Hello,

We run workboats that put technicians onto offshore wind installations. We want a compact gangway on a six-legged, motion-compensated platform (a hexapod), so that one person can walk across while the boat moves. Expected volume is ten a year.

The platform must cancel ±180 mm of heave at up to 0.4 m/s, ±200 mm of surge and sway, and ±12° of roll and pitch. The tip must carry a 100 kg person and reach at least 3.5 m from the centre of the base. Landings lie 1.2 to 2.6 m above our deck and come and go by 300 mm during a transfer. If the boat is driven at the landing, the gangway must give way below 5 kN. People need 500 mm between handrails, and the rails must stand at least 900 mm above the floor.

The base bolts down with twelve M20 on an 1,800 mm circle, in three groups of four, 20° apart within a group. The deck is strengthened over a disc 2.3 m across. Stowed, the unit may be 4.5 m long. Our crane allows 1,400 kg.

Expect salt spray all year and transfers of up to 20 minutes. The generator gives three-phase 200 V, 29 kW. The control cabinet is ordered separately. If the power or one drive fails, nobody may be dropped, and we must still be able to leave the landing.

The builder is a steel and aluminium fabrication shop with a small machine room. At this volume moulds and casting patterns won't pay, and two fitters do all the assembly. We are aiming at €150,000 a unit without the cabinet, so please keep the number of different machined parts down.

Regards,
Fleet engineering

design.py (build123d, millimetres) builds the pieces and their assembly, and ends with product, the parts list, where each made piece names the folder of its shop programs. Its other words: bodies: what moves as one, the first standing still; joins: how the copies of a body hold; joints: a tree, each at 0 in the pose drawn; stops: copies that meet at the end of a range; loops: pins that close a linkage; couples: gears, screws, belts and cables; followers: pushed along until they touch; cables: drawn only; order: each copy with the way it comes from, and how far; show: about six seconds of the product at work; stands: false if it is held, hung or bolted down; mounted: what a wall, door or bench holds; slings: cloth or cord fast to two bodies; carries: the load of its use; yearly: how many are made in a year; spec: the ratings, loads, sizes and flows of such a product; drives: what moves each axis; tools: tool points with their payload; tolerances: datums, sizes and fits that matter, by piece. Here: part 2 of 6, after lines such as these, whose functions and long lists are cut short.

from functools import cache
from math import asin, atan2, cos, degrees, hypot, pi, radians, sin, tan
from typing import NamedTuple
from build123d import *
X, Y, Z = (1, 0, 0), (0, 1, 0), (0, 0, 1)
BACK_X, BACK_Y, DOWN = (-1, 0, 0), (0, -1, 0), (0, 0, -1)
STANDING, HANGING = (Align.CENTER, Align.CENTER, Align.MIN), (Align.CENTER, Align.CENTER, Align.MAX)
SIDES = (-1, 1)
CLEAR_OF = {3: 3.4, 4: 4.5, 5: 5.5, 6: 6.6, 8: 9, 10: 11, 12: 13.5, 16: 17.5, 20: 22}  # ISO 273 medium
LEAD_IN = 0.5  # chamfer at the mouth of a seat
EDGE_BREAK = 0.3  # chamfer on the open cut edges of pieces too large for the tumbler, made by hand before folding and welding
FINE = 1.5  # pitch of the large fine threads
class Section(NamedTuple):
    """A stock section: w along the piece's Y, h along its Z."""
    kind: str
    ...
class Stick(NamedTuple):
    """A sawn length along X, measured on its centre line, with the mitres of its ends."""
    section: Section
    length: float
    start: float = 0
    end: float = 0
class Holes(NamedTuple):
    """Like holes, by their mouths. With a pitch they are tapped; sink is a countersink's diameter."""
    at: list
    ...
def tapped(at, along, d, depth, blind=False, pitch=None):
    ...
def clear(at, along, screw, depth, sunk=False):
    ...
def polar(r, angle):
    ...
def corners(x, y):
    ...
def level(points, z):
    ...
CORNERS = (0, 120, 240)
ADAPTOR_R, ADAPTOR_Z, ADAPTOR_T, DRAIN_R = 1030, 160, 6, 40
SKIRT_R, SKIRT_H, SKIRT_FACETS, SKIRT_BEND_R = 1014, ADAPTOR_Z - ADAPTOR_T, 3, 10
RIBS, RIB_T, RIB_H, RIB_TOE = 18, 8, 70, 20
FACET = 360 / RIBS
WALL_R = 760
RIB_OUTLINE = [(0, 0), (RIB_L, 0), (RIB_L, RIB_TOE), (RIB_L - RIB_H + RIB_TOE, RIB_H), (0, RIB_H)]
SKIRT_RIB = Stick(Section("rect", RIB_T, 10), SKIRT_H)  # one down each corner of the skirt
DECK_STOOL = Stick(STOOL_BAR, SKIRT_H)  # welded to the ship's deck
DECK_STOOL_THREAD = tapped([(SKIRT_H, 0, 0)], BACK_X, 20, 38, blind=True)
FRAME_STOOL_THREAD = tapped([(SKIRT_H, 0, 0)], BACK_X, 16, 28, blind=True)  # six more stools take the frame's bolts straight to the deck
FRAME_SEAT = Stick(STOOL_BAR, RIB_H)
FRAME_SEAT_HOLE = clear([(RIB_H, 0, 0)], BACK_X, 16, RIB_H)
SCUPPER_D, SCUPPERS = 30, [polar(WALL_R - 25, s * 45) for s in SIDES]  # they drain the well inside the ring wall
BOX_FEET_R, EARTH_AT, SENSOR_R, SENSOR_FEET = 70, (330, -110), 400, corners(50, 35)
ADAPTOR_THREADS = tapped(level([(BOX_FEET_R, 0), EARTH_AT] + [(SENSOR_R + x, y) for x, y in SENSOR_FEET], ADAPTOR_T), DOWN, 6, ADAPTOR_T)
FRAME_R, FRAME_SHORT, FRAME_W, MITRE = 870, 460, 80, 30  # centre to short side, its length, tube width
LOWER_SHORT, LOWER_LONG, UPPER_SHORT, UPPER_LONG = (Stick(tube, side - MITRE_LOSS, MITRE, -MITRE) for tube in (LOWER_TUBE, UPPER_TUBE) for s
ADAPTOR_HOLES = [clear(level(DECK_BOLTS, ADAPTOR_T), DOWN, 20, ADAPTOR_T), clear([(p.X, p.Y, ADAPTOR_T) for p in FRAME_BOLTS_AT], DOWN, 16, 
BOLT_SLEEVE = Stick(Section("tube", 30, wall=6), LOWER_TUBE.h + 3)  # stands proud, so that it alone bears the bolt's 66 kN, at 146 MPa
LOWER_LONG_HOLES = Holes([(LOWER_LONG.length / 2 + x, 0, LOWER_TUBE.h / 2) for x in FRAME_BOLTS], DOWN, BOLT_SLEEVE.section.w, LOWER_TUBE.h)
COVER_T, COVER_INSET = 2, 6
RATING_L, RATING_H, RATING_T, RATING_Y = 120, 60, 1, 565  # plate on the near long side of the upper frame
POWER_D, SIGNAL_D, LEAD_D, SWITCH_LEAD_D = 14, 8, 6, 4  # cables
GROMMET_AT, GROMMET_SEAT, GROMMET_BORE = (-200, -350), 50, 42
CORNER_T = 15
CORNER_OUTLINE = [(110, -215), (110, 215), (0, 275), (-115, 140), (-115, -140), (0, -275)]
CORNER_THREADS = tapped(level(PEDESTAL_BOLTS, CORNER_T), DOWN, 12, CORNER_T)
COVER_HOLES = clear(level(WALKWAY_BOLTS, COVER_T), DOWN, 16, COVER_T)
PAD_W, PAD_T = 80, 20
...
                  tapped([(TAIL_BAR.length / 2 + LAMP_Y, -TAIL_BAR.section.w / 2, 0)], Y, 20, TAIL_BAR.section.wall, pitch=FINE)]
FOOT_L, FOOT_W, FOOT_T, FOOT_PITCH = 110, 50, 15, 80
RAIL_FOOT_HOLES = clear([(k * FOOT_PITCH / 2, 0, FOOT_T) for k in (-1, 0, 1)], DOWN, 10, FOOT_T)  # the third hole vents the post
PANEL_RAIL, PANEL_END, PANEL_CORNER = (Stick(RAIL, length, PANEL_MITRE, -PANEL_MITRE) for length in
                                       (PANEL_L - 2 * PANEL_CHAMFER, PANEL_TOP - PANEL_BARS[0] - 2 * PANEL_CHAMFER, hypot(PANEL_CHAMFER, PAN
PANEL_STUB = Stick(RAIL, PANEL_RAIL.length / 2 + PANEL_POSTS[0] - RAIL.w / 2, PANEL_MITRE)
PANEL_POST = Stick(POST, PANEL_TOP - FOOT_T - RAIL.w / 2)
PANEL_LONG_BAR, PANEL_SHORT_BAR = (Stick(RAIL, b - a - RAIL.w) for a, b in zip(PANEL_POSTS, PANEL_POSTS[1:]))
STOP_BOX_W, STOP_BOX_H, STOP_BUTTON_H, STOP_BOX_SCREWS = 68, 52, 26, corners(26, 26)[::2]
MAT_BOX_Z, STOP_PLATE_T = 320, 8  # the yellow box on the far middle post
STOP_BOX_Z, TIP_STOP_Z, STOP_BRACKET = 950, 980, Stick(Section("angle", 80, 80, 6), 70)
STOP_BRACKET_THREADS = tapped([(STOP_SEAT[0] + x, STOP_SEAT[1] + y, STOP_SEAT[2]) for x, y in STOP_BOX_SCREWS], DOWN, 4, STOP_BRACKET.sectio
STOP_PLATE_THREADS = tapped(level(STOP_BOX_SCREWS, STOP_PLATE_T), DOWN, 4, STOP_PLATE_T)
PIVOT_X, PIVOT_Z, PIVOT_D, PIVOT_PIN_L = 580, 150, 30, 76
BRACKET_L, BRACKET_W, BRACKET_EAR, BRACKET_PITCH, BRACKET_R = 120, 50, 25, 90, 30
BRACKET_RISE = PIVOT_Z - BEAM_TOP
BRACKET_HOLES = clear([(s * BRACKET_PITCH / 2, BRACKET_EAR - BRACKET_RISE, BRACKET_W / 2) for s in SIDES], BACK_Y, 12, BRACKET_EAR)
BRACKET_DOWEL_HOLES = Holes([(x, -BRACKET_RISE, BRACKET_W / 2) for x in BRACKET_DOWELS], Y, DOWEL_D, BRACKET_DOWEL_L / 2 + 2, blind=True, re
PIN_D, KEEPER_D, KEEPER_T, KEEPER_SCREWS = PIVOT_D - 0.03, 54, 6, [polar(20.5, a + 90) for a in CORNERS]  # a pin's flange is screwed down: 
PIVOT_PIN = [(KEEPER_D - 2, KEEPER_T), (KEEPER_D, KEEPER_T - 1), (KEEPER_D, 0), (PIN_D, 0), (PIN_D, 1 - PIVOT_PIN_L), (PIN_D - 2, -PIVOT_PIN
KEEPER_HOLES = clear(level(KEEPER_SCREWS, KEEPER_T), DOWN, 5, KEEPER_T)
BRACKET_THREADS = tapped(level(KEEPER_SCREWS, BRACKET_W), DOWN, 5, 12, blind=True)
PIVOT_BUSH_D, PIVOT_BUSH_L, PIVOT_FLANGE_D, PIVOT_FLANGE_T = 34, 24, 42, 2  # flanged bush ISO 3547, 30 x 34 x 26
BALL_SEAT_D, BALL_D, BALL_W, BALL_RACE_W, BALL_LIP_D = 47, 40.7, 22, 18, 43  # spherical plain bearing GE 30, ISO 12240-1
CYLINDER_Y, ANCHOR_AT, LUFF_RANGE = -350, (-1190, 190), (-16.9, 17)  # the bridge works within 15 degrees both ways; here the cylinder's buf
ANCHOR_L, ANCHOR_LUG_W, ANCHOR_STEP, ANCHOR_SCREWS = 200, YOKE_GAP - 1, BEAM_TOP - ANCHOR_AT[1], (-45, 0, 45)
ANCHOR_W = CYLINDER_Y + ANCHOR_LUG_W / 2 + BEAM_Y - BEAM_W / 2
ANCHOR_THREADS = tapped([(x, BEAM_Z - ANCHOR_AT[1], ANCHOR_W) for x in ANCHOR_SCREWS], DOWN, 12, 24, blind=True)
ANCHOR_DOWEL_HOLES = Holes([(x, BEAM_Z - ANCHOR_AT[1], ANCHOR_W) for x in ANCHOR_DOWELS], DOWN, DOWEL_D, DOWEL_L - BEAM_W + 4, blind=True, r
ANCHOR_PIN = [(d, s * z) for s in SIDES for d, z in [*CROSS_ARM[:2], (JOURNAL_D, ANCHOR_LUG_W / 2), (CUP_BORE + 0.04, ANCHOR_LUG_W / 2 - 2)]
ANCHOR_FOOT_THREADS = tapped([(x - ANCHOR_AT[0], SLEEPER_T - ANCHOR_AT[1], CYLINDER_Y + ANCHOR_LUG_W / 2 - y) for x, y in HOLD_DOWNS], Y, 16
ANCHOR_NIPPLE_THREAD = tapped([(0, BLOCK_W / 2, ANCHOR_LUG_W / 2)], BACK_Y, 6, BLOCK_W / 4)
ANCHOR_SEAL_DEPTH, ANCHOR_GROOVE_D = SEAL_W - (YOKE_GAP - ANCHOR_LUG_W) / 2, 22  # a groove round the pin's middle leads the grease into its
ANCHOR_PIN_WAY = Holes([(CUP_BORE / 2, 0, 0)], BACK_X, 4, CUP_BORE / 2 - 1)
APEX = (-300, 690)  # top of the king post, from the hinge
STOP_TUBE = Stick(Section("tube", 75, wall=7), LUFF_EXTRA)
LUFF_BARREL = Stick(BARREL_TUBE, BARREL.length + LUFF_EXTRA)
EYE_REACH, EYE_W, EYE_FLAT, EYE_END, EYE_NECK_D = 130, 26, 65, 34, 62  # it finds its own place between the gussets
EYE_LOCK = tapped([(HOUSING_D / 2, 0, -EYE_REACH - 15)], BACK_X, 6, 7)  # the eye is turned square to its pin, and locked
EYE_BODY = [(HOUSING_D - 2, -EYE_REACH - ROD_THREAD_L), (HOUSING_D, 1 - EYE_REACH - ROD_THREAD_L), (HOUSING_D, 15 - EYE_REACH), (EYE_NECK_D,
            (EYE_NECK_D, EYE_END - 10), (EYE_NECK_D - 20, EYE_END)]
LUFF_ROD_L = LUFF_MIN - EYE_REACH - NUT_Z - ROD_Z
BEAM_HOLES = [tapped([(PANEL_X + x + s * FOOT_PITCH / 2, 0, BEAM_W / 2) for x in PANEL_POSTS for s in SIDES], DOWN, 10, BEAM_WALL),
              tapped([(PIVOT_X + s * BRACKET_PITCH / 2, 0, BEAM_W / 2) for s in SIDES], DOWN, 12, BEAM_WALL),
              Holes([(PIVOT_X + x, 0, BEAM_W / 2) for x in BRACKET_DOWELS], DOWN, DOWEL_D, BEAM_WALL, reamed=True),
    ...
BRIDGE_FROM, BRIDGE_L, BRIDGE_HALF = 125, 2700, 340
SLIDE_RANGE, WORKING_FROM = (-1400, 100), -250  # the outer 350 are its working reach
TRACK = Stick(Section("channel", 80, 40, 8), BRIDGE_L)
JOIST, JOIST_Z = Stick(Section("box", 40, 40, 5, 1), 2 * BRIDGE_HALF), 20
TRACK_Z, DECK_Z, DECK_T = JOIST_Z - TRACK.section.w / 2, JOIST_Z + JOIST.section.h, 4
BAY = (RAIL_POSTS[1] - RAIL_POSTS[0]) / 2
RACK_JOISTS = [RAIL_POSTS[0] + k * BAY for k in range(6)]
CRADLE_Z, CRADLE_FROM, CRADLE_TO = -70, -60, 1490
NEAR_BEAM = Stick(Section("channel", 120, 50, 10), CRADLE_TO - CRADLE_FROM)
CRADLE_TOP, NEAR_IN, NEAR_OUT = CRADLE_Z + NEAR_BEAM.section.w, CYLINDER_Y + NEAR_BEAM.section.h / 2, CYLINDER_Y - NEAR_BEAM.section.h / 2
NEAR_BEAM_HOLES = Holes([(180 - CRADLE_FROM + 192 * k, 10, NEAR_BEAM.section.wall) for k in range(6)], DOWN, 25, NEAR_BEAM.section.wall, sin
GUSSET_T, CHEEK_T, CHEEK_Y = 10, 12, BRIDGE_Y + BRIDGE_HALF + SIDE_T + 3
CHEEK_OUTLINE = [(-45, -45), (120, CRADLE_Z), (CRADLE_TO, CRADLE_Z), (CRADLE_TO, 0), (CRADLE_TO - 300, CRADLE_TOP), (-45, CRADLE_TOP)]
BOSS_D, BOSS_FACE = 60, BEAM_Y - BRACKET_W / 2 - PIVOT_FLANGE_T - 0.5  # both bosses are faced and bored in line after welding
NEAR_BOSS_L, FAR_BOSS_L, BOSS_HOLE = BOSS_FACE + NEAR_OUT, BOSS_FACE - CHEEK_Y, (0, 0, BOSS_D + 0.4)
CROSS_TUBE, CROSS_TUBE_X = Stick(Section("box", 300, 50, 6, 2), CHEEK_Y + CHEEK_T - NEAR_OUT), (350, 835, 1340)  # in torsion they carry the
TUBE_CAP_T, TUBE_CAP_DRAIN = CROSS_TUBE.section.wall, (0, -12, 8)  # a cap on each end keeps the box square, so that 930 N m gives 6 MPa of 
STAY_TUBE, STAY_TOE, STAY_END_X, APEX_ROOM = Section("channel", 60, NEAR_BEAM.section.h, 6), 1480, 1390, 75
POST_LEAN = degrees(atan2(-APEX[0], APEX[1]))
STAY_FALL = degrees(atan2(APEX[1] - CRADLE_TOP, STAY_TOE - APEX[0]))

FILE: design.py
KING_POST = Stick(STAY_TUBE, (APEX[1] - CRADLE_TOP) / cos(radians(POST_LEAN)) - APEX_ROOM, 0, POST_LEAN)
STAY = Stick(STAY_TUBE, round((STAY_END_X - APEX[0]) / cos(radians(STAY_FALL))) - APEX_ROOM)
HEEL_GUSSET = [(CRADLE_FROM, CRADLE_Z), (110, CRADLE_Z), (110, CRADLE_TOP), (-45, 185), (-100, 160), (CRADLE_FROM, CRADLE_TOP)]
HEEL_DOUBLER = [HEEL_GUSSET[0], (490, CRADLE_Z), (420, CRADLE_TOP), *HEEL_GUSSET[2:]]  # the inner gusset leads the boss's overhung load on to the first cross tube
TOE_GUSSET = [(1300, CRADLE_Z), (CRADLE_TO, CRADLE_Z), (CRADLE_TO, CRADLE_TOP), (1400, 110), (1300, 146)]
APEX_GUSSET = [(-52, 20), (-46, -25), (45, -185), (100, -165), (200, -105), (220, -48), (0, 46), (-30, 44)]
RIB_BAR = Section("rect", GUSSET_T, 20)  # an upright rib stiffens the inner edge of each outer gusset
HEEL_RIB, TOE_RIB, HEEL_RIB_X, TOE_RIB_X = Stick(RIB_BAR, NEAR_BEAM.section.w), Stick(RIB_BAR, 210), 100, 1310
EDGE_FROM, EDGE_L, EDGE_W, EDGE_T = 250, 1400, 30, 12  # safety edge on the inner face of the stay, where the posts pass
APEX_GRIP = STAY_TUBE.h + 2 * GUSSET_T
APEX_THREADS = tapped(level(KEEPER_SCREWS, GUSSET_T), DOWN, 5, GUSSET_T)

# Rollers and telescope drive
ROLLER_BEAM_X, ROLLER_BEAM_Y, ROLLER_BEAM_T, ROLLER_BEAM_TOP, ROLLER_NOTCH_W, ROLLER_NOTCH_Z = (220, 1460), 287, 20, 5, 110, -42
ROLLER_BORE, ROLLER_SEAT_D, ROLLER_SEAT_L, ROLLER_SEAT_Z = 25, 47, 16, 5  # double-row bearing 3005, on a spacer; heights are from the beam
ROLLER_FROM, ROLLER_TO, ROLLER_LIP_D, ROLLER_PRESS = 1, 27, 41, 0.08
LOAD_ROLLER_PLAY, SIDE_ROLLER_PLAY, ECCENTRIC = 3, 1, 2  # each pin turns about an off-centre screw, and is set to the tracks as welded
LOAD_ROLLER_D = TRACK.section.w - 2 * TRACK.section.wall - LOAD_ROLLER_PLAY
SIDE_ROLLER_D = 2 * (BRIDGE_HALF - TRACK.section.wall - ROLLER_BEAM_Y) - SIDE_ROLLER_PLAY
# The second roller holds its track down and the others hold it up, so that the bridge doesn't rock as it comes in.
LOAD_ROLLERS = [(x, TRACK_Z + s * LOAD_ROLLER_PLAY / 2) for x, s in ((265, 1), (345, -1), (1330, 1), (1410, 1))]
SIDE_ROLLERS, ROLLER_SCREW_HOLE_D = (450, 1225), 12.2
# A load roller's pin is turned and held from inside the cradle, by the hexagon of a sleeve whose tongue lies in a slot in the pin's foot.
SLEEVE_D, SLEEVE_PLAY, SLEEVE_HEAD_T, TONGUE_W, TONGUE_TOP = 20, 0.1, 8, 8, 3.5
LOAD_ROLLER_HOLES = Holes([(x + ECCENTRIC, z, ROLLER_BEAM_T) for x, z in LOAD_ROLLERS], DOWN, SLEEVE_D, ROLLER_BEAM_T, reamed=True)
# The bridge is run until the slots in its floor stand over a pair of load rollers, for two spanners, or its key holes over a pair of side rollers.
SPANNER_SLOT_AT, SPANNER_SLOT_L, SPANNER_SLOT_W, KEY_HOLE_X = (1400, ROLLER_BEAM_Y - ROLLER_BEAM_T / 2 - SLEEVE_HEAD_T), 200, 20, 1550
SIDE_ROLLER_THREADS = tapped([(x + ECCENTRIC, ROLLER_NOTCH_Z, ROLLER_BEAM_T / 2) for x in SIDE_ROLLERS], BACK_Y, 12, ROLLER_NOTCH_Z - CRADLE_Z)
PIN_FOOT, PIN_NECK, PIN_TOP, PIN_HEAD_AF, PIN_HEAD_D = 0.5, ROLLER_SEAT_Z + ROLLER_SEAT_L, 32, 30, 32  # it ends short of the beam, so that its head clamps the inner ring
ROLLER_PIN = [(ROLLER_BORE - 1, PIN_FOOT), (ROLLER_BORE, PIN_FOOT + LEAD_IN), (ROLLER_BORE, PIN_NECK), (PIN_HEAD_D, PIN_NECK), (PIN_HEAD_D, PIN_TOP)]
SETTING_SLEEVE = [(SLEEVE_D - SLEEVE_PLAY - 2 * LEAD_IN, TONGUE_TOP), (SLEEVE_D - SLEEVE_PLAY, TONGUE_TOP - LEAD_IN), (SLEEVE_D - SLEEVE_PLAY, -ROLLER_BEAM_T),
                  (PIN_HEAD_D, -ROLLER_BEAM_T), (PIN_HEAD_D, -ROLLER_BEAM_T - SLEEVE_HEAD_T)]
ROLLER_SPACER, ROLLER_SPACER_EDGE = (ROLLER_BORE + 0.1, PIN_HEAD_D), 0.2
ROLLER_PIN_THREAD = tapped([(ECCENTRIC, 0, PIN_FOOT)], Z, 12, PIN_TOP - PIN_FOOT)
SIDE_PIN_HOLE = Holes(ROLLER_PIN_THREAD.at, Z, ROLLER_SCREW_HOLE_D, PIN_TOP - PIN_FOOT)
PINION_D, PINION_W, PINION_BORE, RACK_W, RACK_H, RACK_X, RACK_Y = 60, 20, 20, 20, 18, (680, 2280), 90  # module 2, drawn to the pitch line
MESH_GAP, RACK_SHIM = 0.2, (8.2, 14, 1)  # the shims at each screw are chosen after welding, to lay the rack straight at this gap
RACK_BEARER, BEARER_SCREWS = Stick(JOIST.section._replace(wall=3), BAY - JOIST.section.w), (-64, 64)  # between the joists: the rack is screwed every 128
RACK_SCREWS_X = [x for x in sorted(RACK_JOISTS + [joist + BAY / 2 + dx for joist in RACK_JOISTS for dx in BEARER_SCREWS]) if RACK_X[0] < x < RACK_X[1]]
RACK_Z = JOIST_Z - RACK_SHIM[2]
DRIVE_X, DRIVE_Y, DRIVE_Z = CROSS_TUBE_X[1], 60, RACK_Z - RACK_H - MESH_GAP - PINION_D / 2
GEARBOX_W, GEARBOX_PILOT_D, GEARBOX_BOLTS, GEARMOTOR_L = 80, 60, [polar(35, a) for a in (45, 135, 225, 315)], 280  # 80 planetary flange
GEARMOTOR_PLUG = (-55, 0, 15 - GEARMOTOR_L)
GEARBOX_L, CLUTCH_D, CLUTCH_L = 90, 72, 40  # the slip clutch lies between the reducer and the braked motor
GEARBOX_THREADS = tapped(level(GEARBOX_BOLTS, 0), DOWN, 6, 12)
RACK_THREADS = tapped([(x, 0, 0) for x in RACK_SCREWS_X], DOWN, 8, 14)
PINION_SEAT = RACK_Y - DRIVE_Y - PINION_W / 2
STOP_JOISTS, STOP_Y, STOP_SCREW_Y, BUMPER_D, BUMPER_L = (RACK_JOISTS[0], RACK_JOISTS[-1]), 28, (13, 43), 40, 40
STOP_BLOCK = Stick(Section("rect", 58, JOIST.section.w), 75)
STOP_THREADS = tapped([(0, y - STOP_Y, 0) for y in STOP_SCREW_Y], X, 8, 20, blind=True)
BUMPER_X = (STOP_JOISTS[0] + JOIST.section.w / 2 + SLIDE_RANGE[1], STOP_JOISTS[1] - JOIST.section.w / 2 + SLIDE_RANGE[0])
BUMPER_Z = -35
DRIVE_SWITCH_X = [x + s * JOIST.section.w / 2 - DRIVE_X for x, s in zip(BUMPER_X, SIDES)]  # each sees its stop block over the last 20 of travel
DRIVE_PLATE_T, DRIVE_PLATE_TOP, DRIVE_PLATE_END = 12, 14, 25
DRIVE_PLATE_HOLES = [tapped([(x, 0, DRIVE_PLATE_T) for x in DRIVE_SWITCH_X], DOWN, 12, DRIVE_PLATE_T, pitch=1), clear(level(GEARBOX_BOLTS, DRIVE_PLATE_T), DOWN, 6, DRIVE_PLATE_T)]
VANE, VANE_Y = Stick(Section("box", 20, 20, 2, 1), BAY + JOIST.section.w), 125  # the reach switch sees it while the bridge is in its working reach
VANE_X = RACK_JOISTS[0] - JOIST.section.w / 2
REACH_LUG, REACH_X, REACH_GAP = Stick(Section("rect", 30, DRIVE_PLATE_T), 70), VANE_X + VANE.length + WORKING_FROM, 3
REACH_THREAD = tapped([(VANE_Y - DRIVE_Y - DRIVE_PLATE_T, 0, -DRIVE_PLATE_T / 2)], Z, 12, DRIVE_PLATE_T, pitch=1)
BUMPER_POST = Stick(Section("rect", 60, 25), DRIVE_Y)
BUMPER_THREAD = tapped([(STOP_Y, 0, BUMPER_POST.section.h / 2)], DOWN, 8, BUMPER_POST.section.h)
ACCESS_D = 15
JOIST_SCREWS = [(x, RACK_Y) for x in RACK_SCREWS_X] + [(x, y) for x in STOP_JOISTS for y in STOP_SCREW_Y]
JOIST_HOLES, BEARER_HOLES = ([Holes([(x, 0, JOIST.section.h / 2) for x in along], DOWN, ACCESS_D, JOIST.section.wall), clear([(x, 0, -JOIST.section.h / 2) for x in along], Z, 8, JOIST.section.wall)]
                             for along in ([BRIDGE_HALF + y for y in (*STOP_SCREW_Y, RACK_Y)], [RACK_BEARER.length / 2 + x for x in BEARER_SCREWS]))
REEL_AT, REEL_D, REEL_H, REEL_FOOT_T, REEL_SCREWS = (CROSS_TUBE_X[0], 170), 120, 60, 3, [(-70, 0), (70, 0)]  # it pays out the bridge's cable
REEL_OUTLET, REEL_INLETS = (REEL_D / 2 + 2, 0, 42), [(-REEL_D / 2 - 2, 0, z) for z in (20, 40)]  # slip rings and length encoder
REEL_THREADS = tapped([(BRIDGE_Y + REEL_AT[1] - NEAR_OUT, x, CROSS_TUBE.section.h / 2) for x, _ in REEL_SCREWS], DOWN, 6, CROSS_TUBE.section.wall)

# ---------------------------------------------------------------- junction box

BOX_W, BOX_H, BOX_WALL, BOX_LID_H, BOX_SCREWS = 360, 155, 4, 15, corners(168, 168)
ENTRY_L, ENTRY_H, ENTRY_T, ENTRY_Z, ENTRY_PITCH = 280, 40, 8, 72, 17
LEG_CABLES = [POWER_D, LEAD_D, SIGNAL_D, *[SWITCH_LEAD_D] * 3]
ENTRY_HOLES = [*LEG_CABLES, POWER_D, SIGNAL_D, *LEG_CABLES[::-1]]  # every cable has a grommet of its own size
ENTRY_WAYS = (0, 90, 270)  # the sockets take the fourth wall
BOARD_L, BOARD_W, BOARD_T, BOARD_AT, BOARD_POST_H, BOARD_HOLE_D = 170, 100, 1.6, (15, 0), 16, 3.2
BOARD_TERMINAL_X, BOARD_INPUTS_X, BOARD_FEED_Y, BOARD_BRAKES_Y = BOARD_L / 2 - 7, 24, 20, [11.5 * k for k in range(-3, 4)]
BOARD_SCREWS = [(k * (BOARD_L / 2 - 5), s * (BOARD_W / 2 - 5)) for k in (-1, 0, 1) for s in SIDES]
FUSE_AT, FUSE_PITCH, FUSE_HOLE_D = (-48, -17.5), 22.5, 2.7  # holder for a 5 x 20 fuse
TERMINAL_L, TERMINAL_W, TERMINAL_H, TERMINAL_Y, TERMINAL_PITCH, TERMINAL_ROW = 240, 70, 52, 115, 226, 40 * 5.2
BOX_SEAL = (6.7, 11, 1)  # bonded seal under each screw in the floor
TERMINAL_SCREWS = [(s * TERMINAL_PITCH / 2, side * TERMINAL_Y) for side in SIDES for s in SIDES]
TERMINAL_POST_H, BOX_FEET = 8, [polar(BOX_FEET_R, a) for a in CORNERS]
SOCKET_Y, SOCKET_SCREWS, ENTRY_SCREWS = (-75, 75), corners(65, 16), [(-131, 0), (131, 0)]  # bulkhead housings of size 24B
ENTRY_X = [ENTRY_PITCH * (k - (len(ENTRY_HOLES) - 1) / 2) for k in range(len(ENTRY_HOLES))]
BOX_SIDE = Plane((BOX_W / 2, 0, ENTRY_Z), x_dir=Y, z_dir=X).location
ENTRY_PLACES = [Rot(0, 0, a) * BOX_SIDE for a in ENTRY_WAYS]
SOCKET_RISE = 53  # the motors' sockets stand over those of the signals
SIGNAL_SOCKETS, POWER_SOCKETS = ([Rot(0, 0, 180) * BOX_SIDE * Pos(y, rise) for y in SOCKET_Y] for rise in (0, SOCKET_RISE))
SOCKET_PLACES = SIGNAL_SOCKETS + POWER_SOCKETS
BOX_THREADS = [tapped(level(BOX_SCREWS, BOX_H), DOWN, 6, 14), tapped([(0, 0, 0)], Z, 12, BOX_WALL, pitch=FINE), tapped(level(TERMINAL_SCREWS, BOX_WALL + TERMINAL_POST_H), DOWN, 5, TERMINAL_POST_H),
               tapped([(BOARD_AT[0] + x, BOARD_AT[1] + y, BOX_WALL + BOARD_POST_H) for x, y in BOARD_SCREWS], DOWN, 3, 8),
               *(tapped([tuple((place * Pos(x, y)).position) for x, y in screws], tuple(-Plane(place).z_dir), 4, BOX_WALL)
                 for places, screws in ((ENTRY_PLACES, ENTRY_SCREWS), (SOCKET_PLACES, SOCKET_SCREWS)) for place in places)]
EARTH_LUG = (6.4, 14, 3)  # cable lug with its toothed washer
SENSOR_L, SENSOR_W, SENSOR_H, SENSOR_FLANGE = 120, 90, 60, 8


# ================================================================ features


def rod(d, start, end):
    """A cylinder along Z, added to the part at hand."""
    with Locations((0, 0, start)):
        Cylinder(d / 2, end - start, align=STANDING)


def bore(d, start, end, at=(0, 0)):
    with Locations((*at, start)):
        Cylinder(d / 2, end - start, align=STANDING, mode=Mode.SUBTRACT)


def lead_in(d, z, way, at=(0, 0)):
    """Chamfers the mouth of a seat that runs from z in the direction way."""
    with Locations(Plane((*at, z), z_dir=(0, 0, way))):
        Cone(d / 2 + LEAD_IN, d / 2, LEAD_IN, align=STANDING, mode=Mode.SUBTRACT)


def drill(*patterns):
    for holes in patterns:
        with Locations(*[Plane(p, z_dir=holes.along) for p in holes.at]):
            Cylinder(holes.d / 2, holes.depth, align=STANDING, mode=Mode.SUBTRACT)
            if holes.blind:
                Cylinder((holes.d - holes.pitch) / 2, holes.drilled, align=STANDING, mode=Mode.SUBTRACT)
            if holes.sink:
                Cone(holes.sink / 2, holes.d / 2, (holes.sink - holes.d) / 2, align=STANDING, mode=Mode.SUBTRACT)


def half_section(profile, solid=False):
    """The sketch to revolve about Z for rows of (diameter, z); a solid one is closed along the axis."""
    rows = [(0, profile[0][1]), *profile, (0, profile[-1][1])] if solid else profile
    with BuildSketch(Plane.XZ) as sketch:
        Polygon(*[(d / 2, z) for d, z in rows], align=None)
    return sketch.sketch


def ring_profile(inner, outer, start, end, edge=LEAD_IN):
    return [(inner, start + edge), (inner + 2 * edge, start), (outer - 2 * edge, start), (outer, start + edge), (outer, end - edge), (outer - 2 * edge, end), (inner + 2 * edge, end), (inner, end - edge)]


def revolved(profile, solid=False):
    with BuildPart() as part:
        revolve(half_section(profile, solid), Axis.Z)
    return part.part


def outline(points, r=0, holes=()):
    """A flat blank; holes are (x, y, diameter)."""
    with BuildSketch() as sketch:
        Polygon(*points, align=None)
        if r:
            fillet(sketch.vertices(), r)
        for x, y, d in holes:
            with Locations((x, y)):
                Circle(d / 2, mode=Mode.SUBTRACT)
    return sketch.sketch


def oblong(length, width, r=0, holes=()):
    return outline(corners(length / 2, width / 2), r, holes)


def annulus(inner, outer):
    with BuildSketch() as sketch:
        Circle(outer / 2)
        Circle(inner / 2, mode=Mode.SUBTRACT)
    return sketch.sketch


def slot(travel, width):
    with BuildSketch() as sketch:
        SlotCenterToCenter(travel, width)
    return sketch.sketch


def hexagon(across_flats):
    with BuildSketch() as sketch:
        RegularPolygon(across_flats / 2, 6, major_radius=False)
    return sketch.sketch


def raised(sketch, start, end, mode=Mode.ADD):
    """Extrudes a sketch between two heights."""
    extrude(Pos(0, 0, start) * sketch, end - start, dir=Z, mode=mode)


def plate(blank, t, *patterns):
    with BuildPart() as part:
        raised(blank, 0, t)
        drill(*patterns)
    return part.part


def break_edges(faces, t=0):
    """Chamfers the edges of these faces; in sheet of thickness t, all but those across it."""
    chamfer({edge for face in faces for edge in face.edges() if edge.length > 1.5 * t}, EDGE_BREAK)


def dressed_plate(blank, t, *patterns):
    """A plate whose cut edges are broken on both faces."""
    with BuildPart() as part:
        raised(blank, 0, t)
        break_edges(part.faces().filter_by(Plane.XY))
        drill(*patterns)
    return part.part


def stock(section):
    kind, w, h, wall, r = section
    with BuildSketch() as sketch:
        if kind in ("round", "tube"):
            Circle(w / 2)
            if wall:
                Circle(w / 2 - wall, mode=Mode.SUBTRACT)
        elif kind == "channel":
            Rectangle(w, h, align=(Align.CENTER, Align.MIN))
            with Locations((0, wall)):
                Rectangle(w - 2 * wall, h, align=(Align.CENTER, Align.MIN), mode=Mode.SUBTRACT)
        elif kind == "angle":
            Polygon((0, 0), (w, 0), (w, wall), (wall, wall), (wall, h), (0, h), align=None)
        else:
            add(oblong(w, h, r))
            if wall:
                add(oblong(w - 2 * wall, h - 2 * wall, max(r - wall, 0)), mode=Mode.SUBTRACT)
    return sketch.sketch


def sawn(stick, *patterns, dressed=False):
    over = stick.section.w
    with BuildPart() as part:
        extrude(Plane.YZ.offset(-over) * stock(stick.section), stick.length + 2 * over, dir=X)
        split(bisect_by=Plane((0, 0, 0), z_dir=(*polar(1, -stick.start), 0)), keep=Keep.TOP)
        split(bisect_by=Plane((stick.length, 0, 0), z_dir=(*polar(1, -stick.end), 0)), keep=Keep.BOTTOM)
        if dressed:
            break_edges(part.faces().filter_by(lambda face: abs(face.normal_at().X) > 0.5))
        drill(*patterns)
    return part.part


def arch(x0, x1, height, r, t):
    """A band of thickness t round the outside of three sides of a rounded rectangle that stands on the X axis."""
    with BuildSketch() as sketch:
        with BuildLine():
            for grow in (0, t):
                FilletPolyline((x0 - grow, 0), (x0 - grow, height + grow), (x1 + grow, height + grow), (x1 + grow, 0), radius=r + grow)
            Line((x0 - t, 0), (x0, 0))
            Line((x1, 0), (x1 + t, 0))
        make_face()
    return sketch.sketch


def pan_relief(pan):
    """How far each flange stops short of the pan's corners."""
    return pan.r + 2 * pan.t


def pan_section(pan, plane, across):
    """The top with two opposite flanges."""
    return Pos(0, 0, -pan.height) * (plane * arch(pan.t - across / 2, across / 2 - pan.t, pan.height - pan.t, pan.r, pan.t))


def dressed_channel(pan, plane, across, along):
    """The top with two opposite flanges, whose rims and ends are broken."""
    with BuildPart() as part:
        extrude(pan_section(pan, plane, across), along / 2 - pan_relief(pan), both=True)
        break_edges([*part.faces().group_by(Axis.Z)[0], *part.faces().filter_by(plane)], pan.t)
    return part.part


def folded(pan, *patterns):
    with BuildPart() as part:
        for plane, across, along in ((Plane.XZ, pan.length, pan.width), (Plane.YZ, pan.width, pan.length)):
            add(dressed_channel(pan, plane, across, along))
        drill(*patterns)
    return part.part


def cloth_row(row):
    z, x0, x1, half, r, slant = row
    return Pos(0, 0, z) * Rot(0, slant, 0) * arch(x0, x1, half, r, CLOTH_T)


def cloth(rows):
    """Half a sleeve, on the +Y side: a straight hem at each end, and creased folds between them."""
    with BuildPart() as part:
        loft([cloth_row(row) for row in rows], ruled=True)
    return part.part


def mirrored(piece):
    with BuildPart() as part:
        add(piece)
        mirror(about=Plane.XZ, mode=Mode.REPLACE)
    return part.part


# ================================================================ deck adaptor and frames


def adaptor_blank():
    with BuildSketch() as sketch:
        add(annulus(2 * DRAIN_R, 2 * ADAPTOR_R))
        Polygon((0, 0), polar(3 * ADAPTOR_R, -60), polar(3 * ADAPTOR_R, 60), align=None, mode=Mode.INTERSECT)
        with Locations(*SCUPPERS):
            Circle(SCUPPER_D / 2, mode=Mode.SUBTRACT)
    return sketch.sketch


def make_adaptor_plate():
    return dressed_plate(adaptor_blank(), ADAPTOR_T, *ADAPTOR_HOLES, ADAPTOR_THREADS)


def make_skirt():
    angles = [k * FACET for k in range(SKIRT_FACETS + 1)]
    inside = [Vector(polar(SKIRT_R, a)) for a in angles]
    outside = [inside[0] + polar(ADAPTOR_T, FACET / 2), *(polar(SKIRT_R + ADAPTOR_T / cos(radians(FACET / 2)), a) for a in angles[1:-1]), inside[-1] + polar(ADAPTOR_T, angles[-1] - FACET / 2)]
    with BuildPart() as part:
        with BuildSketch():
            with BuildLine():
                FilletPolyline(*inside, radius=SKIRT_BEND_R)
                FilletPolyline(*outside, radius=SKIRT_BEND_R + ADAPTOR_T)
                Line(inside[0], outside[0])
                Line(inside[-1], outside[-1])
            make_face()
        extrude(amount=SKIRT_H, dir=Z)
    return part.part


def make_ring_wall():
    with BuildPart() as part:
        revolve(half_section(ring_profile(2 * (WALL_R - ADAPTOR_T), 2 * WALL_R, 0, RIB_H, EDGE_BREAK)), Axis.Z, 360 / len(CORNERS))
    return part.part


def rib_blank():
    return outline(RIB_OUTLINE)


def make_rib():
    return plate(rib_blank(), RIB_T)


def make_skirt_rib():
    return sawn(SKIRT_RIB)


def make_deck_stool():
    return sawn(DECK_STOOL, DECK_STOOL_THREAD)


def make_frame_stool():
    return sawn(DECK_STOOL, FRAME_STOOL_THREAD)


def make_frame_seat():
    return sawn(FRAME_SEAT, FRAME_SEAT_HOLE)


def make_lower_short_side():
    return sawn(LOWER_SHORT)


def make_lower_long_side():
    return sawn(LOWER_LONG, LOWER_LONG_HOLES)


def make_bolt_sleeve():
    return sawn(BOLT_SLEEVE)


def make_upper_short_side():
    return sawn(UPPER_SHORT)


def make_upper_long_side():
    return sawn(UPPER_LONG)


def corner_plate_blank():
    return outline(CORNER_OUTLINE, 10)


def make_corner_plate():
    return dressed_plate(corner_plate_blank(), CORNER_T, CORNER_THREADS)


def cover_blank():
    half = FRAME_SHORT / 2 - COVER_INSET * tan(radians(MITRE))
    points = [Vector(FRAME_R - COVER_INSET, s * half).rotate(Axis.Z, a + 60) for a in CORNERS for s in SIDES]
    return outline(points, holes=[(*GROMMET_AT, GROMMET_SEAT)])


def make_frame_cover():
    return dressed_plate(cover_blank(), COVER_T, COVER_HOLES)


def bolting_pad_blank():
    return outline(PAD_OUTLINE)


def make_bolting_pad():
    return plate(bolting_pad_blank(), PAD_T, PAD_THREADS)


def pad_gusset_blank():
    return outline(PAD_GUSSET)


def make_pad_gusset():
    return plate(pad_gusset_blank(), PAD_GUSSET_T)


def make_lifting_lug():
    return sawn(LUG, LUG_THREAD)


def make_outrigger():
    return sawn(OUTRIGGER, OUTRIGGER_HOLES)


def make_outrigger_post():
    return sawn(OUTRIGGER_POST, OUTRIGGER_POST_HOLE)


def outrigger_cap_blank():
    _, w, h, wall, r = OUTRIGGER.section
    return oblong((w - wall) / cos(radians(OUTRIGGER_SPLAY)), h - wall, r, [(0, 2 * wall - h / 2, 8)])  # with a drain; half the wall is left for the weld


def make_outrigger_cap():
    return plate(outrigger_cap_blank(), OUTRIGGER_CAP_T)


def rating_plate_blank():
    return oblong(RATING_L, RATING_H, 4)


def make_rating_plate():
    return plate(rating_plate_blank(), RATING_T)


# ================================================================ universal joints


def pedestal_outline():
    return oblong(PEDESTAL_L, PEDESTAL_W, PEDESTAL_CORNER)


def make_pedestal():
    with BuildPart() as part:
        raised(pedestal_outline(), 0, PLATE_T)
        raised(oblong(YOKE_GAP, PEDESTAL_W), PLATE_T, PLATE_T + LAND_H)  # the land spaces the blocks of both yokes
        drill(PEDESTAL_HOLES, PEDESTAL_SINKS, PEDESTAL_BOLT_HOLES)
    return part.part


def block_outline():
    with BuildSketch() as sketch:
        Circle(BLOCK_W / 2)
        Rectangle(BLOCK_W, JOINT_H, align=(Align.CENTER, Align.MAX))
    return sketch.sketch


def make_joint_block():
    with BuildPart() as part:
        raised(block_outline(), 0, BLOCK_T)
        bore(CUP_D, 0, CUP_L)
        lead_in(CUP_D, 0, 1)
        drill(BLOCK_THREADS)
    return part.part


def cross_outline(reach):
    with BuildSketch() as sketch:
        Rectangle(2 * reach, CROSS_T)
        Rectangle(CROSS_T, 2 * reach)
        fillet(sketch.vertices().sort_by_distance((0, 0))[:4], CROSS_HUB - CROSS_T / 2 - 1)
    return sketch.sketch


def make_cross():
    arm = revolved(CROSS_ARM, solid=True)
    with BuildPart() as part:
        raised(cross_outline(CROSS_HUB), -CROSS_T / 2, CROSS_T / 2)
        with PolarLocations(0, 4):
            add(arm, rotation=(0, 90, 0))
        roots = [(CROSS_NECK_D, CROSS_HUB), (JOURNAL_D, CROSS_SHOULDER)]
        fillet([e for e in part.edges().filter_by(GeomType.CIRCLE) if (round(2 * e.radius, 2), round(e.arc_center.length, 2)) in roots], CROSS_ROOT_R)
        drill(*CROSS_WAYS, CROSS_NIPPLE_THREAD)
    return part.part

def make_cross_ring():
    with BuildPart() as part:
        rod(CROSS_RING_D, 0, CROSS_RING_L)
        chamfer(part.edges().filter_by(GeomType.CIRCLE), LEAD_IN)
        revolve(half_section(CROSS_RING_INSIDE, solid=True), Axis.Z, mode=Mode.SUBTRACT)
    return part.part


# ================================================================ electric cylinder


def air_way():
    return oblong(2 * AIR_DEPTH, AIR_W, AIR_CORNER)


def case_outline(air_ways=False):
    """Round the screw and the motor, with a cable notch each side."""
    with BuildSketch() as sketch:
        with Locations((PULLEY_GAP / 2, 0)):
            RectangleRounded(PULLEY_GAP + CASE_W, CASE_W, CASE_CORNER)
        with Locations(*[(NOTCH_AT[0], s * (NOTCH_AT[1] + NOTCH_D / 2)) for s in SIDES]):
            SlotCenterToCenter(NOTCH_D, NOTCH_D, rotation=90, mode=Mode.SUBTRACT)
        if air_ways:
            with Locations(*AIR_WAYS):
                add(air_way(), mode=Mode.SUBTRACT)
    return sketch.sketch


def nut_pocket():
    return oblong(NUT_POCKET_L, NUT_POCKET_H, 5)


def dowel_slot():
    return DOWEL_SLOT_PLACE * slot(DOWEL_SLOT_TRAVEL, FOOT_DOWEL_D)


def case_room():
    with BuildSketch() as sketch:
        Circle(BRAKE_ROOM_D / 2)
        with Locations((PULLEY_GAP / 2, 0)):
            SlotCenterToCenter(PULLEY_GAP, BELT_ROOM_W)
    return sketch.sketch


def make_leg_foot():
    with BuildPart() as part:
        raised(case_outline(air_ways=True), -LAND_H, PLATE_T)
        with Locations(*[(PULLEY_GAP / 2, s * (YOKE_GAP + CASE_W) / 2, 0) for s in SIDES]):
            Box(PULLEY_GAP + 2 * CASE_W, CASE_W, LAND_H, align=HANGING, mode=Mode.SUBTRACT)  # leaves the land between the blocks
        bore(BRAKE_PILOT_D, PLATE_T - BRAKE_PILOT_H, PLATE_T)
        lead_in(BRAKE_PILOT_D, PLATE_T, -1)
        drill(FOOT_HOLES, FOOT_YOKE_HOLES, FOOT_SINKS, FOOT_BRAKE_THREADS, FOOT_GLAND_THREAD, FOOT_CRANK_THREAD, FOOT_DOWEL_HOLES)
    return part.part


def make_belt_case():
    with BuildPart() as part:
        raised(case_outline(air_ways=True), 0, AIR_H)
        raised(case_outline(), AIR_H, CASE_H)
        raised(case_room(), 0, CASE_ROOM_H, Mode.SUBTRACT)
        bore(THRUST_LIP_D, CASE_ROOM_H, CASE_H)
        bore(THRUST_D, THRUST_Z - CASE_Z, CASE_H)
        lead_in(THRUST_D, CASE_H, -1)
        bore(BELT_ROOM_W, CASE_ROOM_H, CASE_H, (PULLEY_GAP, 0))
        raised(Pos(PULLEY_GAP, 0) * slot(TAKE_UP, MOTOR_SEAT_W), CASE_H - SPIGOT_H, CASE_H, Mode.SUBTRACT)
        chamfer(part.faces().sort_by(Axis.Z)[-1].inner_wires().sort_by(Axis.X)[-1].edges(), LEAD_IN)
        for x, y in MOTOR_BOLTS:
            raised(Pos(PULLEY_GAP + x, y) * slot(TAKE_UP, CLEAR_OF[8]), CASE_H - NUT_ROOF, CASE_H, Mode.SUBTRACT)
        for place in NUT_POCKETS:
            extrude(place * nut_pocket(), CASE_W / 2 - NUT_POCKET_Y, mode=Mode.SUBTRACT)
        raised(dowel_slot(), 0, CASE_DOWEL_HOLE.depth, Mode.SUBTRACT)
        drill(CASE_FOOT_THREADS, CASE_DOWEL_HOLE, CASE_TIE_THREADS, CASE_PICKUP_THREAD, CASE_SIGHT_THREAD)
    return part.part


def wheel_seat(play=0):
    with BuildSketch() as sketch:
        Circle((PULLEY_BORE + play) / 2)
        Rectangle(WHEEL_D, WHEEL_FLATS + play, mode=Mode.INTERSECT)
    return sketch.sketch


def pulse_wheel_blank():
    with BuildSketch() as sketch:
        Circle(WHEEL_D / 2)
        add(wheel_seat(0.25), mode=Mode.SUBTRACT)
        with PolarLocations(WHEEL_D / 2, WHEEL_TEETH):
            Rectangle(2 * WHEEL_T, WHEEL_NOTCH, mode=Mode.SUBTRACT)
    return sketch.sketch


def make_pulse_wheel():
    return plate(pulse_wheel_blank(), WHEEL_T)


def crank_tongue():
    """It lies in the open end of the pulley's keyway."""
    return Pos(PULLEY_BORE / 2 + KEYWAY_DEPTH / 2, 0) * oblong(KEYWAY_DEPTH - 0.3, KEY_W - 0.1)


def make_crank_hub():
    hole, flange, t = END_WASHER
    with BuildPart() as part:
        rod(flange, 0, t)
        raised(hexagon(CRANK_AF), t, CRANK_H)
        raised(crank_tongue(), -CRANK_TONGUE_L, 0)
        bore(hole, 0, CRANK_H)
    return part.part


def cap_outline(width=BARREL_TUBE.w):
    return oblong(width, width, CAP_CORNER)


def make_thrust_cap():
    top = THRUST_CAP_H + SPIGOT_H
    with BuildPart() as part:
        raised(cap_outline(), 0, THRUST_CAP_H)
        raised(cap_outline(SPIGOT_W), THRUST_CAP_H, top)
        bore(THRUST_CAP_BORE, 0, top)
        bore(THRUST_D, 0, THRUST_CAP_SEAT)
        lead_in(THRUST_D, 0, 1)
        bore(THRUST_RELIEF_D, 0, THRUST_CAP_SEAT + THRUST_RELIEF_H)  # clears the inner rings
        bore(BUFFER_ROOM_D, THRUST_CAP_H, top)
        drill(THRUST_CAP_HOLES, JACK_THREAD)
    return part.part


def make_front_cap():
    top = FRONT_CAP_H + FRONT_BOSS_H
    with BuildPart() as part:
        raised(cap_outline(SPIGOT_W), -SPIGOT_H, 0)
        raised(cap_outline(), 0, FRONT_CAP_H)
        rod(FRONT_BOSS_D, FRONT_CAP_H, top)
        bore(FRONT_LAND_D, -SPIGOT_H, top)
        bore(BUSH_D, -SPIGOT_H, BUSH_L - SPIGOT_H)
        lead_in(BUSH_D, -SPIGOT_H, 1)
        bore(WIPER_LIP_D, top - WIPER_H, top)
        bore(WIPER_GROOVE_D, top - WIPER_H, top - WIPER_H + WIPER_GROOVE_W)
        lead_in(WIPER_LIP_D, top, -1)
        drill(FRONT_CAP_HOLES, FRONT_EYE_THREAD)
    return part.part


def make_barrel():
    return sawn(BARREL, *BARREL_THREADS)


def make_luff_barrel():
    return sawn(LUFF_BARREL, *LUFF_BARREL_THREADS)


def make_stop_tube():
    return sawn(STOP_TUBE)


def make_lower_buffer():
    return plate(annulus(*LOWER_BUFFER), BUFFER_T)


def make_upper_buffer():
    return plate(annulus(*UPPER_BUFFER), BUFFER_T)


def make_rod_bush():
    return revolved(ring_profile(BUSH_BORE, BUSH_D + BUSH_PRESS, 0, BUSH_L))


def guide_outline(play=0):
    return oblong(GUIDE_L + play, GUIDE_W + play, GUIDE_CORNER + play / 2)


def make_guide_pad():
    return plate(guide_outline(), GUIDE_T)


def make_nut_carrier():
    with BuildPart() as part:
        rod(CARRIER_D, 0, CARRIER_L)
        chamfer(part.edges().filter_by(GeomType.CIRCLE), 1)
        revolve(half_section(CARRIER_BORE, solid=True), Axis.Z, mode=Mode.SUBTRACT)
        for place in GUIDE_PLACES:
            extrude(place * guide_outline(GUIDE_PLAY), GUIDE_T, mode=Mode.SUBTRACT)
        drill(CARRIER_THREADS)
    return part.part


def hollow_rod(length):
    """Both ends are threaded M60 x 1.5."""
    return revolved([(ROD_BORE, 0), (ROD_D - 2, 0), (ROD_D, 1), (ROD_D, length - 1), (ROD_D - 2, length), (ROD_BORE, length)])


def make_rod():
    return hollow_rod(ROD_L)


def make_luff_rod():
    return hollow_rod(LUFF_ROD_L)


def make_tail_bush():
    return revolved(ring_profile(TAIL_BUSH_BORE, TAIL_BUSH_D, 0, TAIL_BUSH_L))


def make_swivel_housing():
    with BuildPart() as part:
        rod(HOUSING_D, HOUSING_END, HOUSING_TOP)
        chamfer(part.edges().filter_by(GeomType.CIRCLE), 1)
        revolve(half_section(HOUSING_BORE, solid=True), Axis.Z, mode=Mode.SUBTRACT)
        drill(HOUSING_HOLE)
    return part.part


def make_swivel_ring():
    return plate(annulus(*SWIVEL_RING), SWIVEL_RING_T)


def head_outline():
    return oblong(HEAD_L, BLOCK_W, HEAD_CORNER)


def make_rod_head():
    with BuildPart() as part:
        raised(head_outline(), -JOINT_H - HEAD_T, -JOINT_H)
        raised(oblong(YOKE_GAP, BLOCK_W), -JOINT_H, LAND_H - JOINT_H)
        revolve(half_section(SPINDLE, solid=True), Axis.Z)
        drill(HEAD_HOLES)
    return part.part


def make_rod_eye():
    with BuildPart() as part:
        revolve(half_section(EYE_BODY, solid=True), Axis.Z)
        revolve(half_section([(d, z - EYE_REACH) for d, z in SOCKET], solid=True), Axis.Z, mode=Mode.SUBTRACT)
        with Locations(*[(0, s * EYE_W, -EYE_FLAT) for s in SIDES]):
            Box(HOUSING_D, EYE_W, EYE_FLAT + EYE_END, align=STANDING, mode=Mode.SUBTRACT)
        mouth = [(0, -EYE_W / 2, 0)]
        drill(Holes(mouth, Y, BALL_LIP_D, EYE_W), Holes(mouth, Y, BALL_SEAT_D, (EYE_W + BALL_RACE_W) / 2, sink=BALL_SEAT_D + 2 * LEAD_IN), EYE_LOCK)
    return part.part


# ================================================================ sleeves


@cache
def make_motor_cover_left():
    return cloth(MOTOR_COVER)


def make_motor_cover_right():
    return mirrored(make_motor_cover_left())


@cache
def make_gaiter_left():
    return cloth(GAITER)


def make_gaiter_right():
    return mirrored(make_gaiter_left())


def make_boot():
    return cloth(BOOT)


def cuff_outline(grow=0):
    return oblong(2 * (CUFF_R + grow), 2 * (CUFF_R + grow), CUFF[3] + grow)


def collar_blank():
    return oblong(2 * CUFF_R, 2 * CUFF_R, CUFF[3], holes=[(0, 0, HOUSING_D), *((x, y, CUFF_VENT_D) for x, y in CUFF_VENTS)])


def make_gaiter_collar():
    return plate(collar_blank(), COLLAR_T)


def neck_collar_blank():
    with BuildSketch() as sketch:
        add(oblong(2 * NECK_R, 2 * NECK_R, NECK[3]))
        add(cap_outline(), mode=Mode.SUBTRACT)
        with PolarLocations(BARREL_TUBE.w / 2, 4):
            RectangleRounded(2 * NECK_VENT_DEPTH, NECK_VENT_W, 8, mode=Mode.SUBTRACT)
    return sketch.sketch


def make_neck_collar():
    """Holds the neck of the motor cover up on the front cap."""
    return plate(neck_collar_blank(), COLLAR_T)


# ================================================================ rear section


def beam_outline():
    """The T-slot section, two slots a side."""
    tee = [(-w, depth) for w, depth in SLOT_HALF] + SLOT_HALF[::-1]
    side = [(-BEAM_W / 2, -BEAM_W / 2)] + [(s * SLOT_PITCH / 2 + w, depth - BEAM_W / 2) for s in SIDES for w, depth in tee]
    return [(c * u - s * v, s * u + c * v) for c, s in ((1, 0), (0, 1), (-1, 0), (0, -1)) for u, v in side]


def make_rear_beam():
    with BuildPart() as part:
        with BuildSketch(Plane.YZ.offset(BEAM_FROM)):
            Polygon(*beam_outline(), align=None)
            Rectangle(BEAM_VOID, BEAM_VOID, mode=Mode.SUBTRACT)
        extrude(amount=BEAM_TO - BEAM_FROM)
        drill(*BEAM_HOLES)
    return part.part


def make_sleeper():
    return sawn(SLEEPER, *SLEEPER_HOLES)


def floor_blank():
    (x0, x1), (y0, y1) = FLOOR_X, FLOOR_Y
    return outline([(x0, y0), (x1, y0), (x1, y1), (x0, y1)], 5)


def make_rear_floor():
    return dressed_plate(floor_blank(), FLOOR_T, FLOOR_HOLES, FLOOR_RELIEFS, MAT_LEAD_HOLE)


def make_wheel_strip():
    return sawn(WHEEL_STRIP, STRIP_HOLES)


def make_cable_cover():
    with BuildPart() as part:
        extrude(pan_section(DUCT, Plane.YZ, DUCT.width), DUCT.length / 2, both=True)
        with Locations((0, DUCT.width / 2, -DUCT_FOOT)):
            Box(DUCT.length, DUCT.width, DUCT.height, align=HANGING, mode=Mode.SUBTRACT)  # the foot is the shorter flange
        break_edges([*part.faces().filter_by(Plane.XY).sort_by(Axis.Z)[:2], *part.faces().filter_by(Plane.YZ)], DUCT.t)
        drill(*DUCT_HOLES)
    return part.part


def make_step():
    return folded(STEP)


def tread_blank():
    return oblong(TREAD_W, TREAD_L, 5)


def make_tread():
    return plate(tread_blank(), MAT_T)


def make_tail_box():
    start, end, left = TAIL_BOX_NOTCH
    with BuildPart() as part:
        add(folded(TAIL_BOX, *TAIL_BOX_HOLES))
        with Locations((TAIL_BOX.length / 2, (start + end) / 2, -left)):
            Box(4 * TAIL_BOX.t, end - start, TAIL_BOX.height, align=HANGING, mode=Mode.SUBTRACT)
    return part.part


def make_tail_bar():
    return sawn(TAIL_BAR, *TAIL_BAR_HOLES, dressed=True)


def make_tail_plug():
    return sawn(TAIL_PLUG, TAIL_PLUG_THREAD)


def rail_foot_blank():
    return oblong(FOOT_L, FOOT_W, 5)


def make_rail_foot():
    return plate(rail_foot_blank(), FOOT_T, RAIL_FOOT_HOLES)


def stop_plate_blank():
    return oblong(STOP_BOX_W, STOP_BOX_W, 8)


def make_stop_plate():
    return plate(stop_plate_blank(), STOP_PLATE_T, STOP_PLATE_THREADS)


def make_stop_bracket():
    return sawn(STOP_BRACKET, STOP_BRACKET_THREADS)


def make_panel_rail():
    return sawn(PANEL_RAIL)


def make_panel_end():
    return sawn(PANEL_END)


def make_panel_corner():
    return sawn(PANEL_CORNER)


def make_panel_stub():
    return sawn(PANEL_STUB)


def make_panel_post():
    return sawn(PANEL_POST)


def make_panel_long_bar():
    return sawn(PANEL_LONG_BAR)


def make_panel_short_bar():
    return sawn(PANEL_SHORT_BAR)


def bracket_outline():
    with BuildSketch() as sketch:
        with Locations((0, -BRACKET_RISE)):
            Rectangle(BRACKET_L, BRACKET_EAR, align=(Align.CENTER, Align.MIN))
            Rectangle(2 * BRACKET_R - 6, BRACKET_RISE + BRACKET_R, align=(Align.CENTER, Align.MIN))
        fillet(sketch.vertices().group_by(Axis.Y)[-1], 18)
        fillet(sketch.vertices().group_by(Axis.Y)[1].sort_by(Axis.X)[1:3], 9)
    return sketch.sketch


def make_pivot_bracket():
    with BuildPart() as part:
        raised(bracket_outline(), 0, BRACKET_W)
        bore(PIVOT_D, 0, BRACKET_W)
        lead_in(PIVOT_D, BRACKET_W, -1)
        drill(BRACKET_HOLES, BRACKET_THREADS, BRACKET_DOWEL_HOLES)
    return part.part


def make_pivot_pin():
    with BuildPart() as part:
        revolve(half_section(PIVOT_PIN, solid=True), Axis.Z)
        drill(KEEPER_HOLES)
    return part.part


def anchor_outline():
    with BuildSketch() as sketch:
        Polygon(*[(s * x, y) for s in SIDES for x, y in [(BLOCK_W / 2, BLOCK_W / 2), (ANCHOR_L / 2, BEAM_TOP - ANCHOR_AT[1]), (ANCHOR_L / 2, SLEEPER_T - ANCHOR_AT[1])][::-s]], align=None)
        fillet(sketch.vertices().group_by(Axis.Y)[-1], 20)
    return sketch.sketch


def make_cylinder_anchor():
    with BuildPart() as part:
        raised(anchor_outline(), 0, ANCHOR_W)
        with Locations((0, ANCHOR_STEP, ANCHOR_LUG_W)):
            Box(ANCHOR_L, ANCHOR_L, ANCHOR_W, align=(Align.CENTER, Align.MIN, Align.MIN), mode=Mode.SUBTRACT)  # room for the outer block
        bore(CUP_BORE, 0, ANCHOR_W)
        for z in (0, ANCHOR_LUG_W - ANCHOR_SEAL_DEPTH):
            bore(CUP_BORE + SEAL_ROOM, z, z + ANCHOR_SEAL_DEPTH)
        lead_in(CUP_BORE, ANCHOR_SEAL_DEPTH, 1)
        drill(ANCHOR_THREADS, ANCHOR_DOWEL_HOLES, ANCHOR_FOOT_THREADS, ANCHOR_NIPPLE_THREAD)
    return part.part


def make_anchor_pin():
    with BuildPart() as part:
        revolve(half_section(ANCHOR_PIN, solid=True), Axis.Z)
        Torus((ANCHOR_GROOVE_D + GREASE_WAY_D) / 2, GREASE_WAY_D / 2, mode=Mode.SUBTRACT)
        bore(GREASE_WAY_D, -CROSS_REACH, CROSS_REACH)
        drill(ANCHOR_PIN_WAY)
    return part.part


# ================================================================ cradle


def make_near_beam():
    return sawn(NEAR_BEAM, NEAR_BEAM_HOLES, dressed=True)


def cheek_blank():
    return outline(CHEEK_OUTLINE, holes=[BOSS_HOLE])


def make_far_cheek():
    return dressed_plate(cheek_blank(), CHEEK_T)


def make_cross_tube():
    return sawn(CROSS_TUBE, REEL_THREADS, dressed=True)

def tube_cap_blank():
    return oblong(CROSS_TUBE.section.w - TUBE_CAP_T, CROSS_TUBE.section.h - TUBE_CAP_T, 2, [TUBE_CAP_DRAIN])  # half the wall is left for the weld


def make_tube_cap():
    return plate(tube_cap_blank(), TUBE_CAP_T)


def make_king_post():
    return sawn(KING_POST)


def make_stay():
    return sawn(STAY)


def heel_gusset_blank():
    return outline(HEEL_GUSSET, 5, [BOSS_HOLE])


def make_heel_gusset():
    return plate(heel_gusset_blank(), GUSSET_T)


def heel_doubler_blank():
    return outline(HEEL_DOUBLER, 5, [(CRADLE_FROM + x, (CRADLE_Z + CRADLE_TOP) / 2 + y, NEAR_BEAM_HOLES.d) for x, y, _ in NEAR_BEAM_HOLES.at[:2]])


def make_heel_doubler():
    return dressed_plate(heel_doubler_blank(), GUSSET_T)


def toe_gusset_blank():
    return outline(TOE_GUSSET, 5)


def make_toe_gusset():
    return plate(toe_gusset_blank(), GUSSET_T)


def make_heel_rib():
    return sawn(HEEL_RIB)


def make_toe_rib():
    return sawn(TOE_RIB)


def apex_gusset_blank(hole=PIVOT_D):
    return outline(APEX_GUSSET, 20, holes=[(0, 0, hole)])


def make_apex_gusset():
    """The pair is bored in line after welding."""
    with BuildPart() as part:
        add(dressed_plate(apex_gusset_blank(), GUSSET_T))
        lead_in(PIVOT_D, GUSSET_T, -1)
        drill(APEX_THREADS)
    return part.part


def boss(length):
    with BuildPart() as part:
        rod(BOSS_D, -length, 0)
        chamfer(part.edges().filter_by(GeomType.CIRCLE), LEAD_IN)
        bore(PIVOT_BUSH_D, -length, 0)
        lead_in(PIVOT_BUSH_D, 0, -1)
    return part.part


def make_near_boss():
    return boss(NEAR_BOSS_L)


def make_far_boss():
    return boss(FAR_BOSS_L)


def roller_beam_blank():
    x0, x1 = ROLLER_BEAM_X
    with BuildSketch() as sketch:
        Polygon((x0, CRADLE_Z), (x1, CRADLE_Z), (x1, ROLLER_BEAM_TOP), (x0, ROLLER_BEAM_TOP), align=None)
        with Locations(*[(x, ROLLER_NOTCH_Z) for x in SIDE_ROLLERS]):
            RectangleRounded(ROLLER_NOTCH_W, ROLLER_NOTCH_W, 5, align=(Align.CENTER, Align.MIN), mode=Mode.SUBTRACT)
        with Locations((DRIVE_X, ROLLER_BEAM_TOP)):
            RectangleRounded(ROLLER_NOTCH_W, 2 * (ROLLER_BEAM_TOP - CRADLE_Z - 10), 5, mode=Mode.SUBTRACT)  # lets a key and the cables reach the drive
    return sketch.sketch


def make_roller_beam():
    return dressed_plate(roller_beam_blank(), ROLLER_BEAM_T, LOAD_ROLLER_HOLES, SIDE_ROLLER_THREADS)


def roller_bore():
    """The lip lies between bearing and beam, so that the tyre is captive."""
    seat = ROLLER_SEAT_D - ROLLER_PRESS
    return [(seat + 2 * LEAD_IN, ROLLER_TO), (seat, ROLLER_TO - LEAD_IN), (seat, ROLLER_SEAT_Z), (ROLLER_LIP_D, ROLLER_SEAT_Z), (ROLLER_LIP_D, ROLLER_FROM)]


def roller(d):
    with BuildPart() as part:
        rod(d, ROLLER_FROM, ROLLER_TO)
        chamfer(part.edges().filter_by(GeomType.CIRCLE), 1)
        revolve(half_section(roller_bore(), solid=True), Axis.Z, mode=Mode.SUBTRACT)
    return part.part


def make_load_roller():
    return roller(LOAD_ROLLER_D)


def make_side_roller():
    return roller(SIDE_ROLLER_D)


def eccentric_pin(hole):
    with BuildPart() as part:
        revolve(half_section(ROLLER_PIN, solid=True), Axis.Z)
        raised(hexagon(PIN_HEAD_AF), 0, PIN_TOP, Mode.INTERSECT)
        drill(hole)
    return part.part


def make_roller_pin():
    with BuildPart() as part:
        add(eccentric_pin(ROLLER_PIN_THREAD))
        raised(oblong(PIN_HEAD_D, TONGUE_W), PIN_FOOT, PIN_FOOT + TONGUE_TOP, Mode.SUBTRACT)
    return part.part


def sleeve_tongue():
    return oblong(SLEEVE_D + 2, TONGUE_W - SLEEVE_PLAY)


def make_setting_sleeve():
    with BuildPart() as part:
        revolve(half_section(SETTING_SLEEVE, solid=True), Axis.Z)
        raised(hexagon(PIN_HEAD_AF), -ROLLER_BEAM_T - SLEEVE_HEAD_T, TONGUE_TOP, Mode.INTERSECT)
        raised(oblong(PIN_HEAD_D, PIN_HEAD_D) - sleeve_tongue(), -PIN_FOOT, TONGUE_TOP, Mode.SUBTRACT)
        bore(ROLLER_SCREW_HOLE_D, -ROLLER_BEAM_T - SLEEVE_HEAD_T, TONGUE_TOP)
    return part.part


def make_side_roller_pin():
    return eccentric_pin(SIDE_PIN_HOLE)


def make_roller_spacer():
    return revolved(ring_profile(*ROLLER_SPACER, 0, ROLLER_SEAT_Z, ROLLER_SPACER_EDGE))


def drive_plate_blank():
    low, high = CRADLE_Z - DRIVE_Z, DRIVE_PLATE_TOP - DRIVE_Z
    x0, x1 = (x + s * DRIVE_PLATE_END for x, s in zip(DRIVE_SWITCH_X, SIDES))
    return outline([(x0, low), (x1, low), (x1, high), (x0, high)], 5, holes=[(0, 0, GEARBOX_PILOT_D + 0.2)])


def make_drive_plate():
    return plate(drive_plate_blank(), DRIVE_PLATE_T, *DRIVE_PLATE_HOLES)
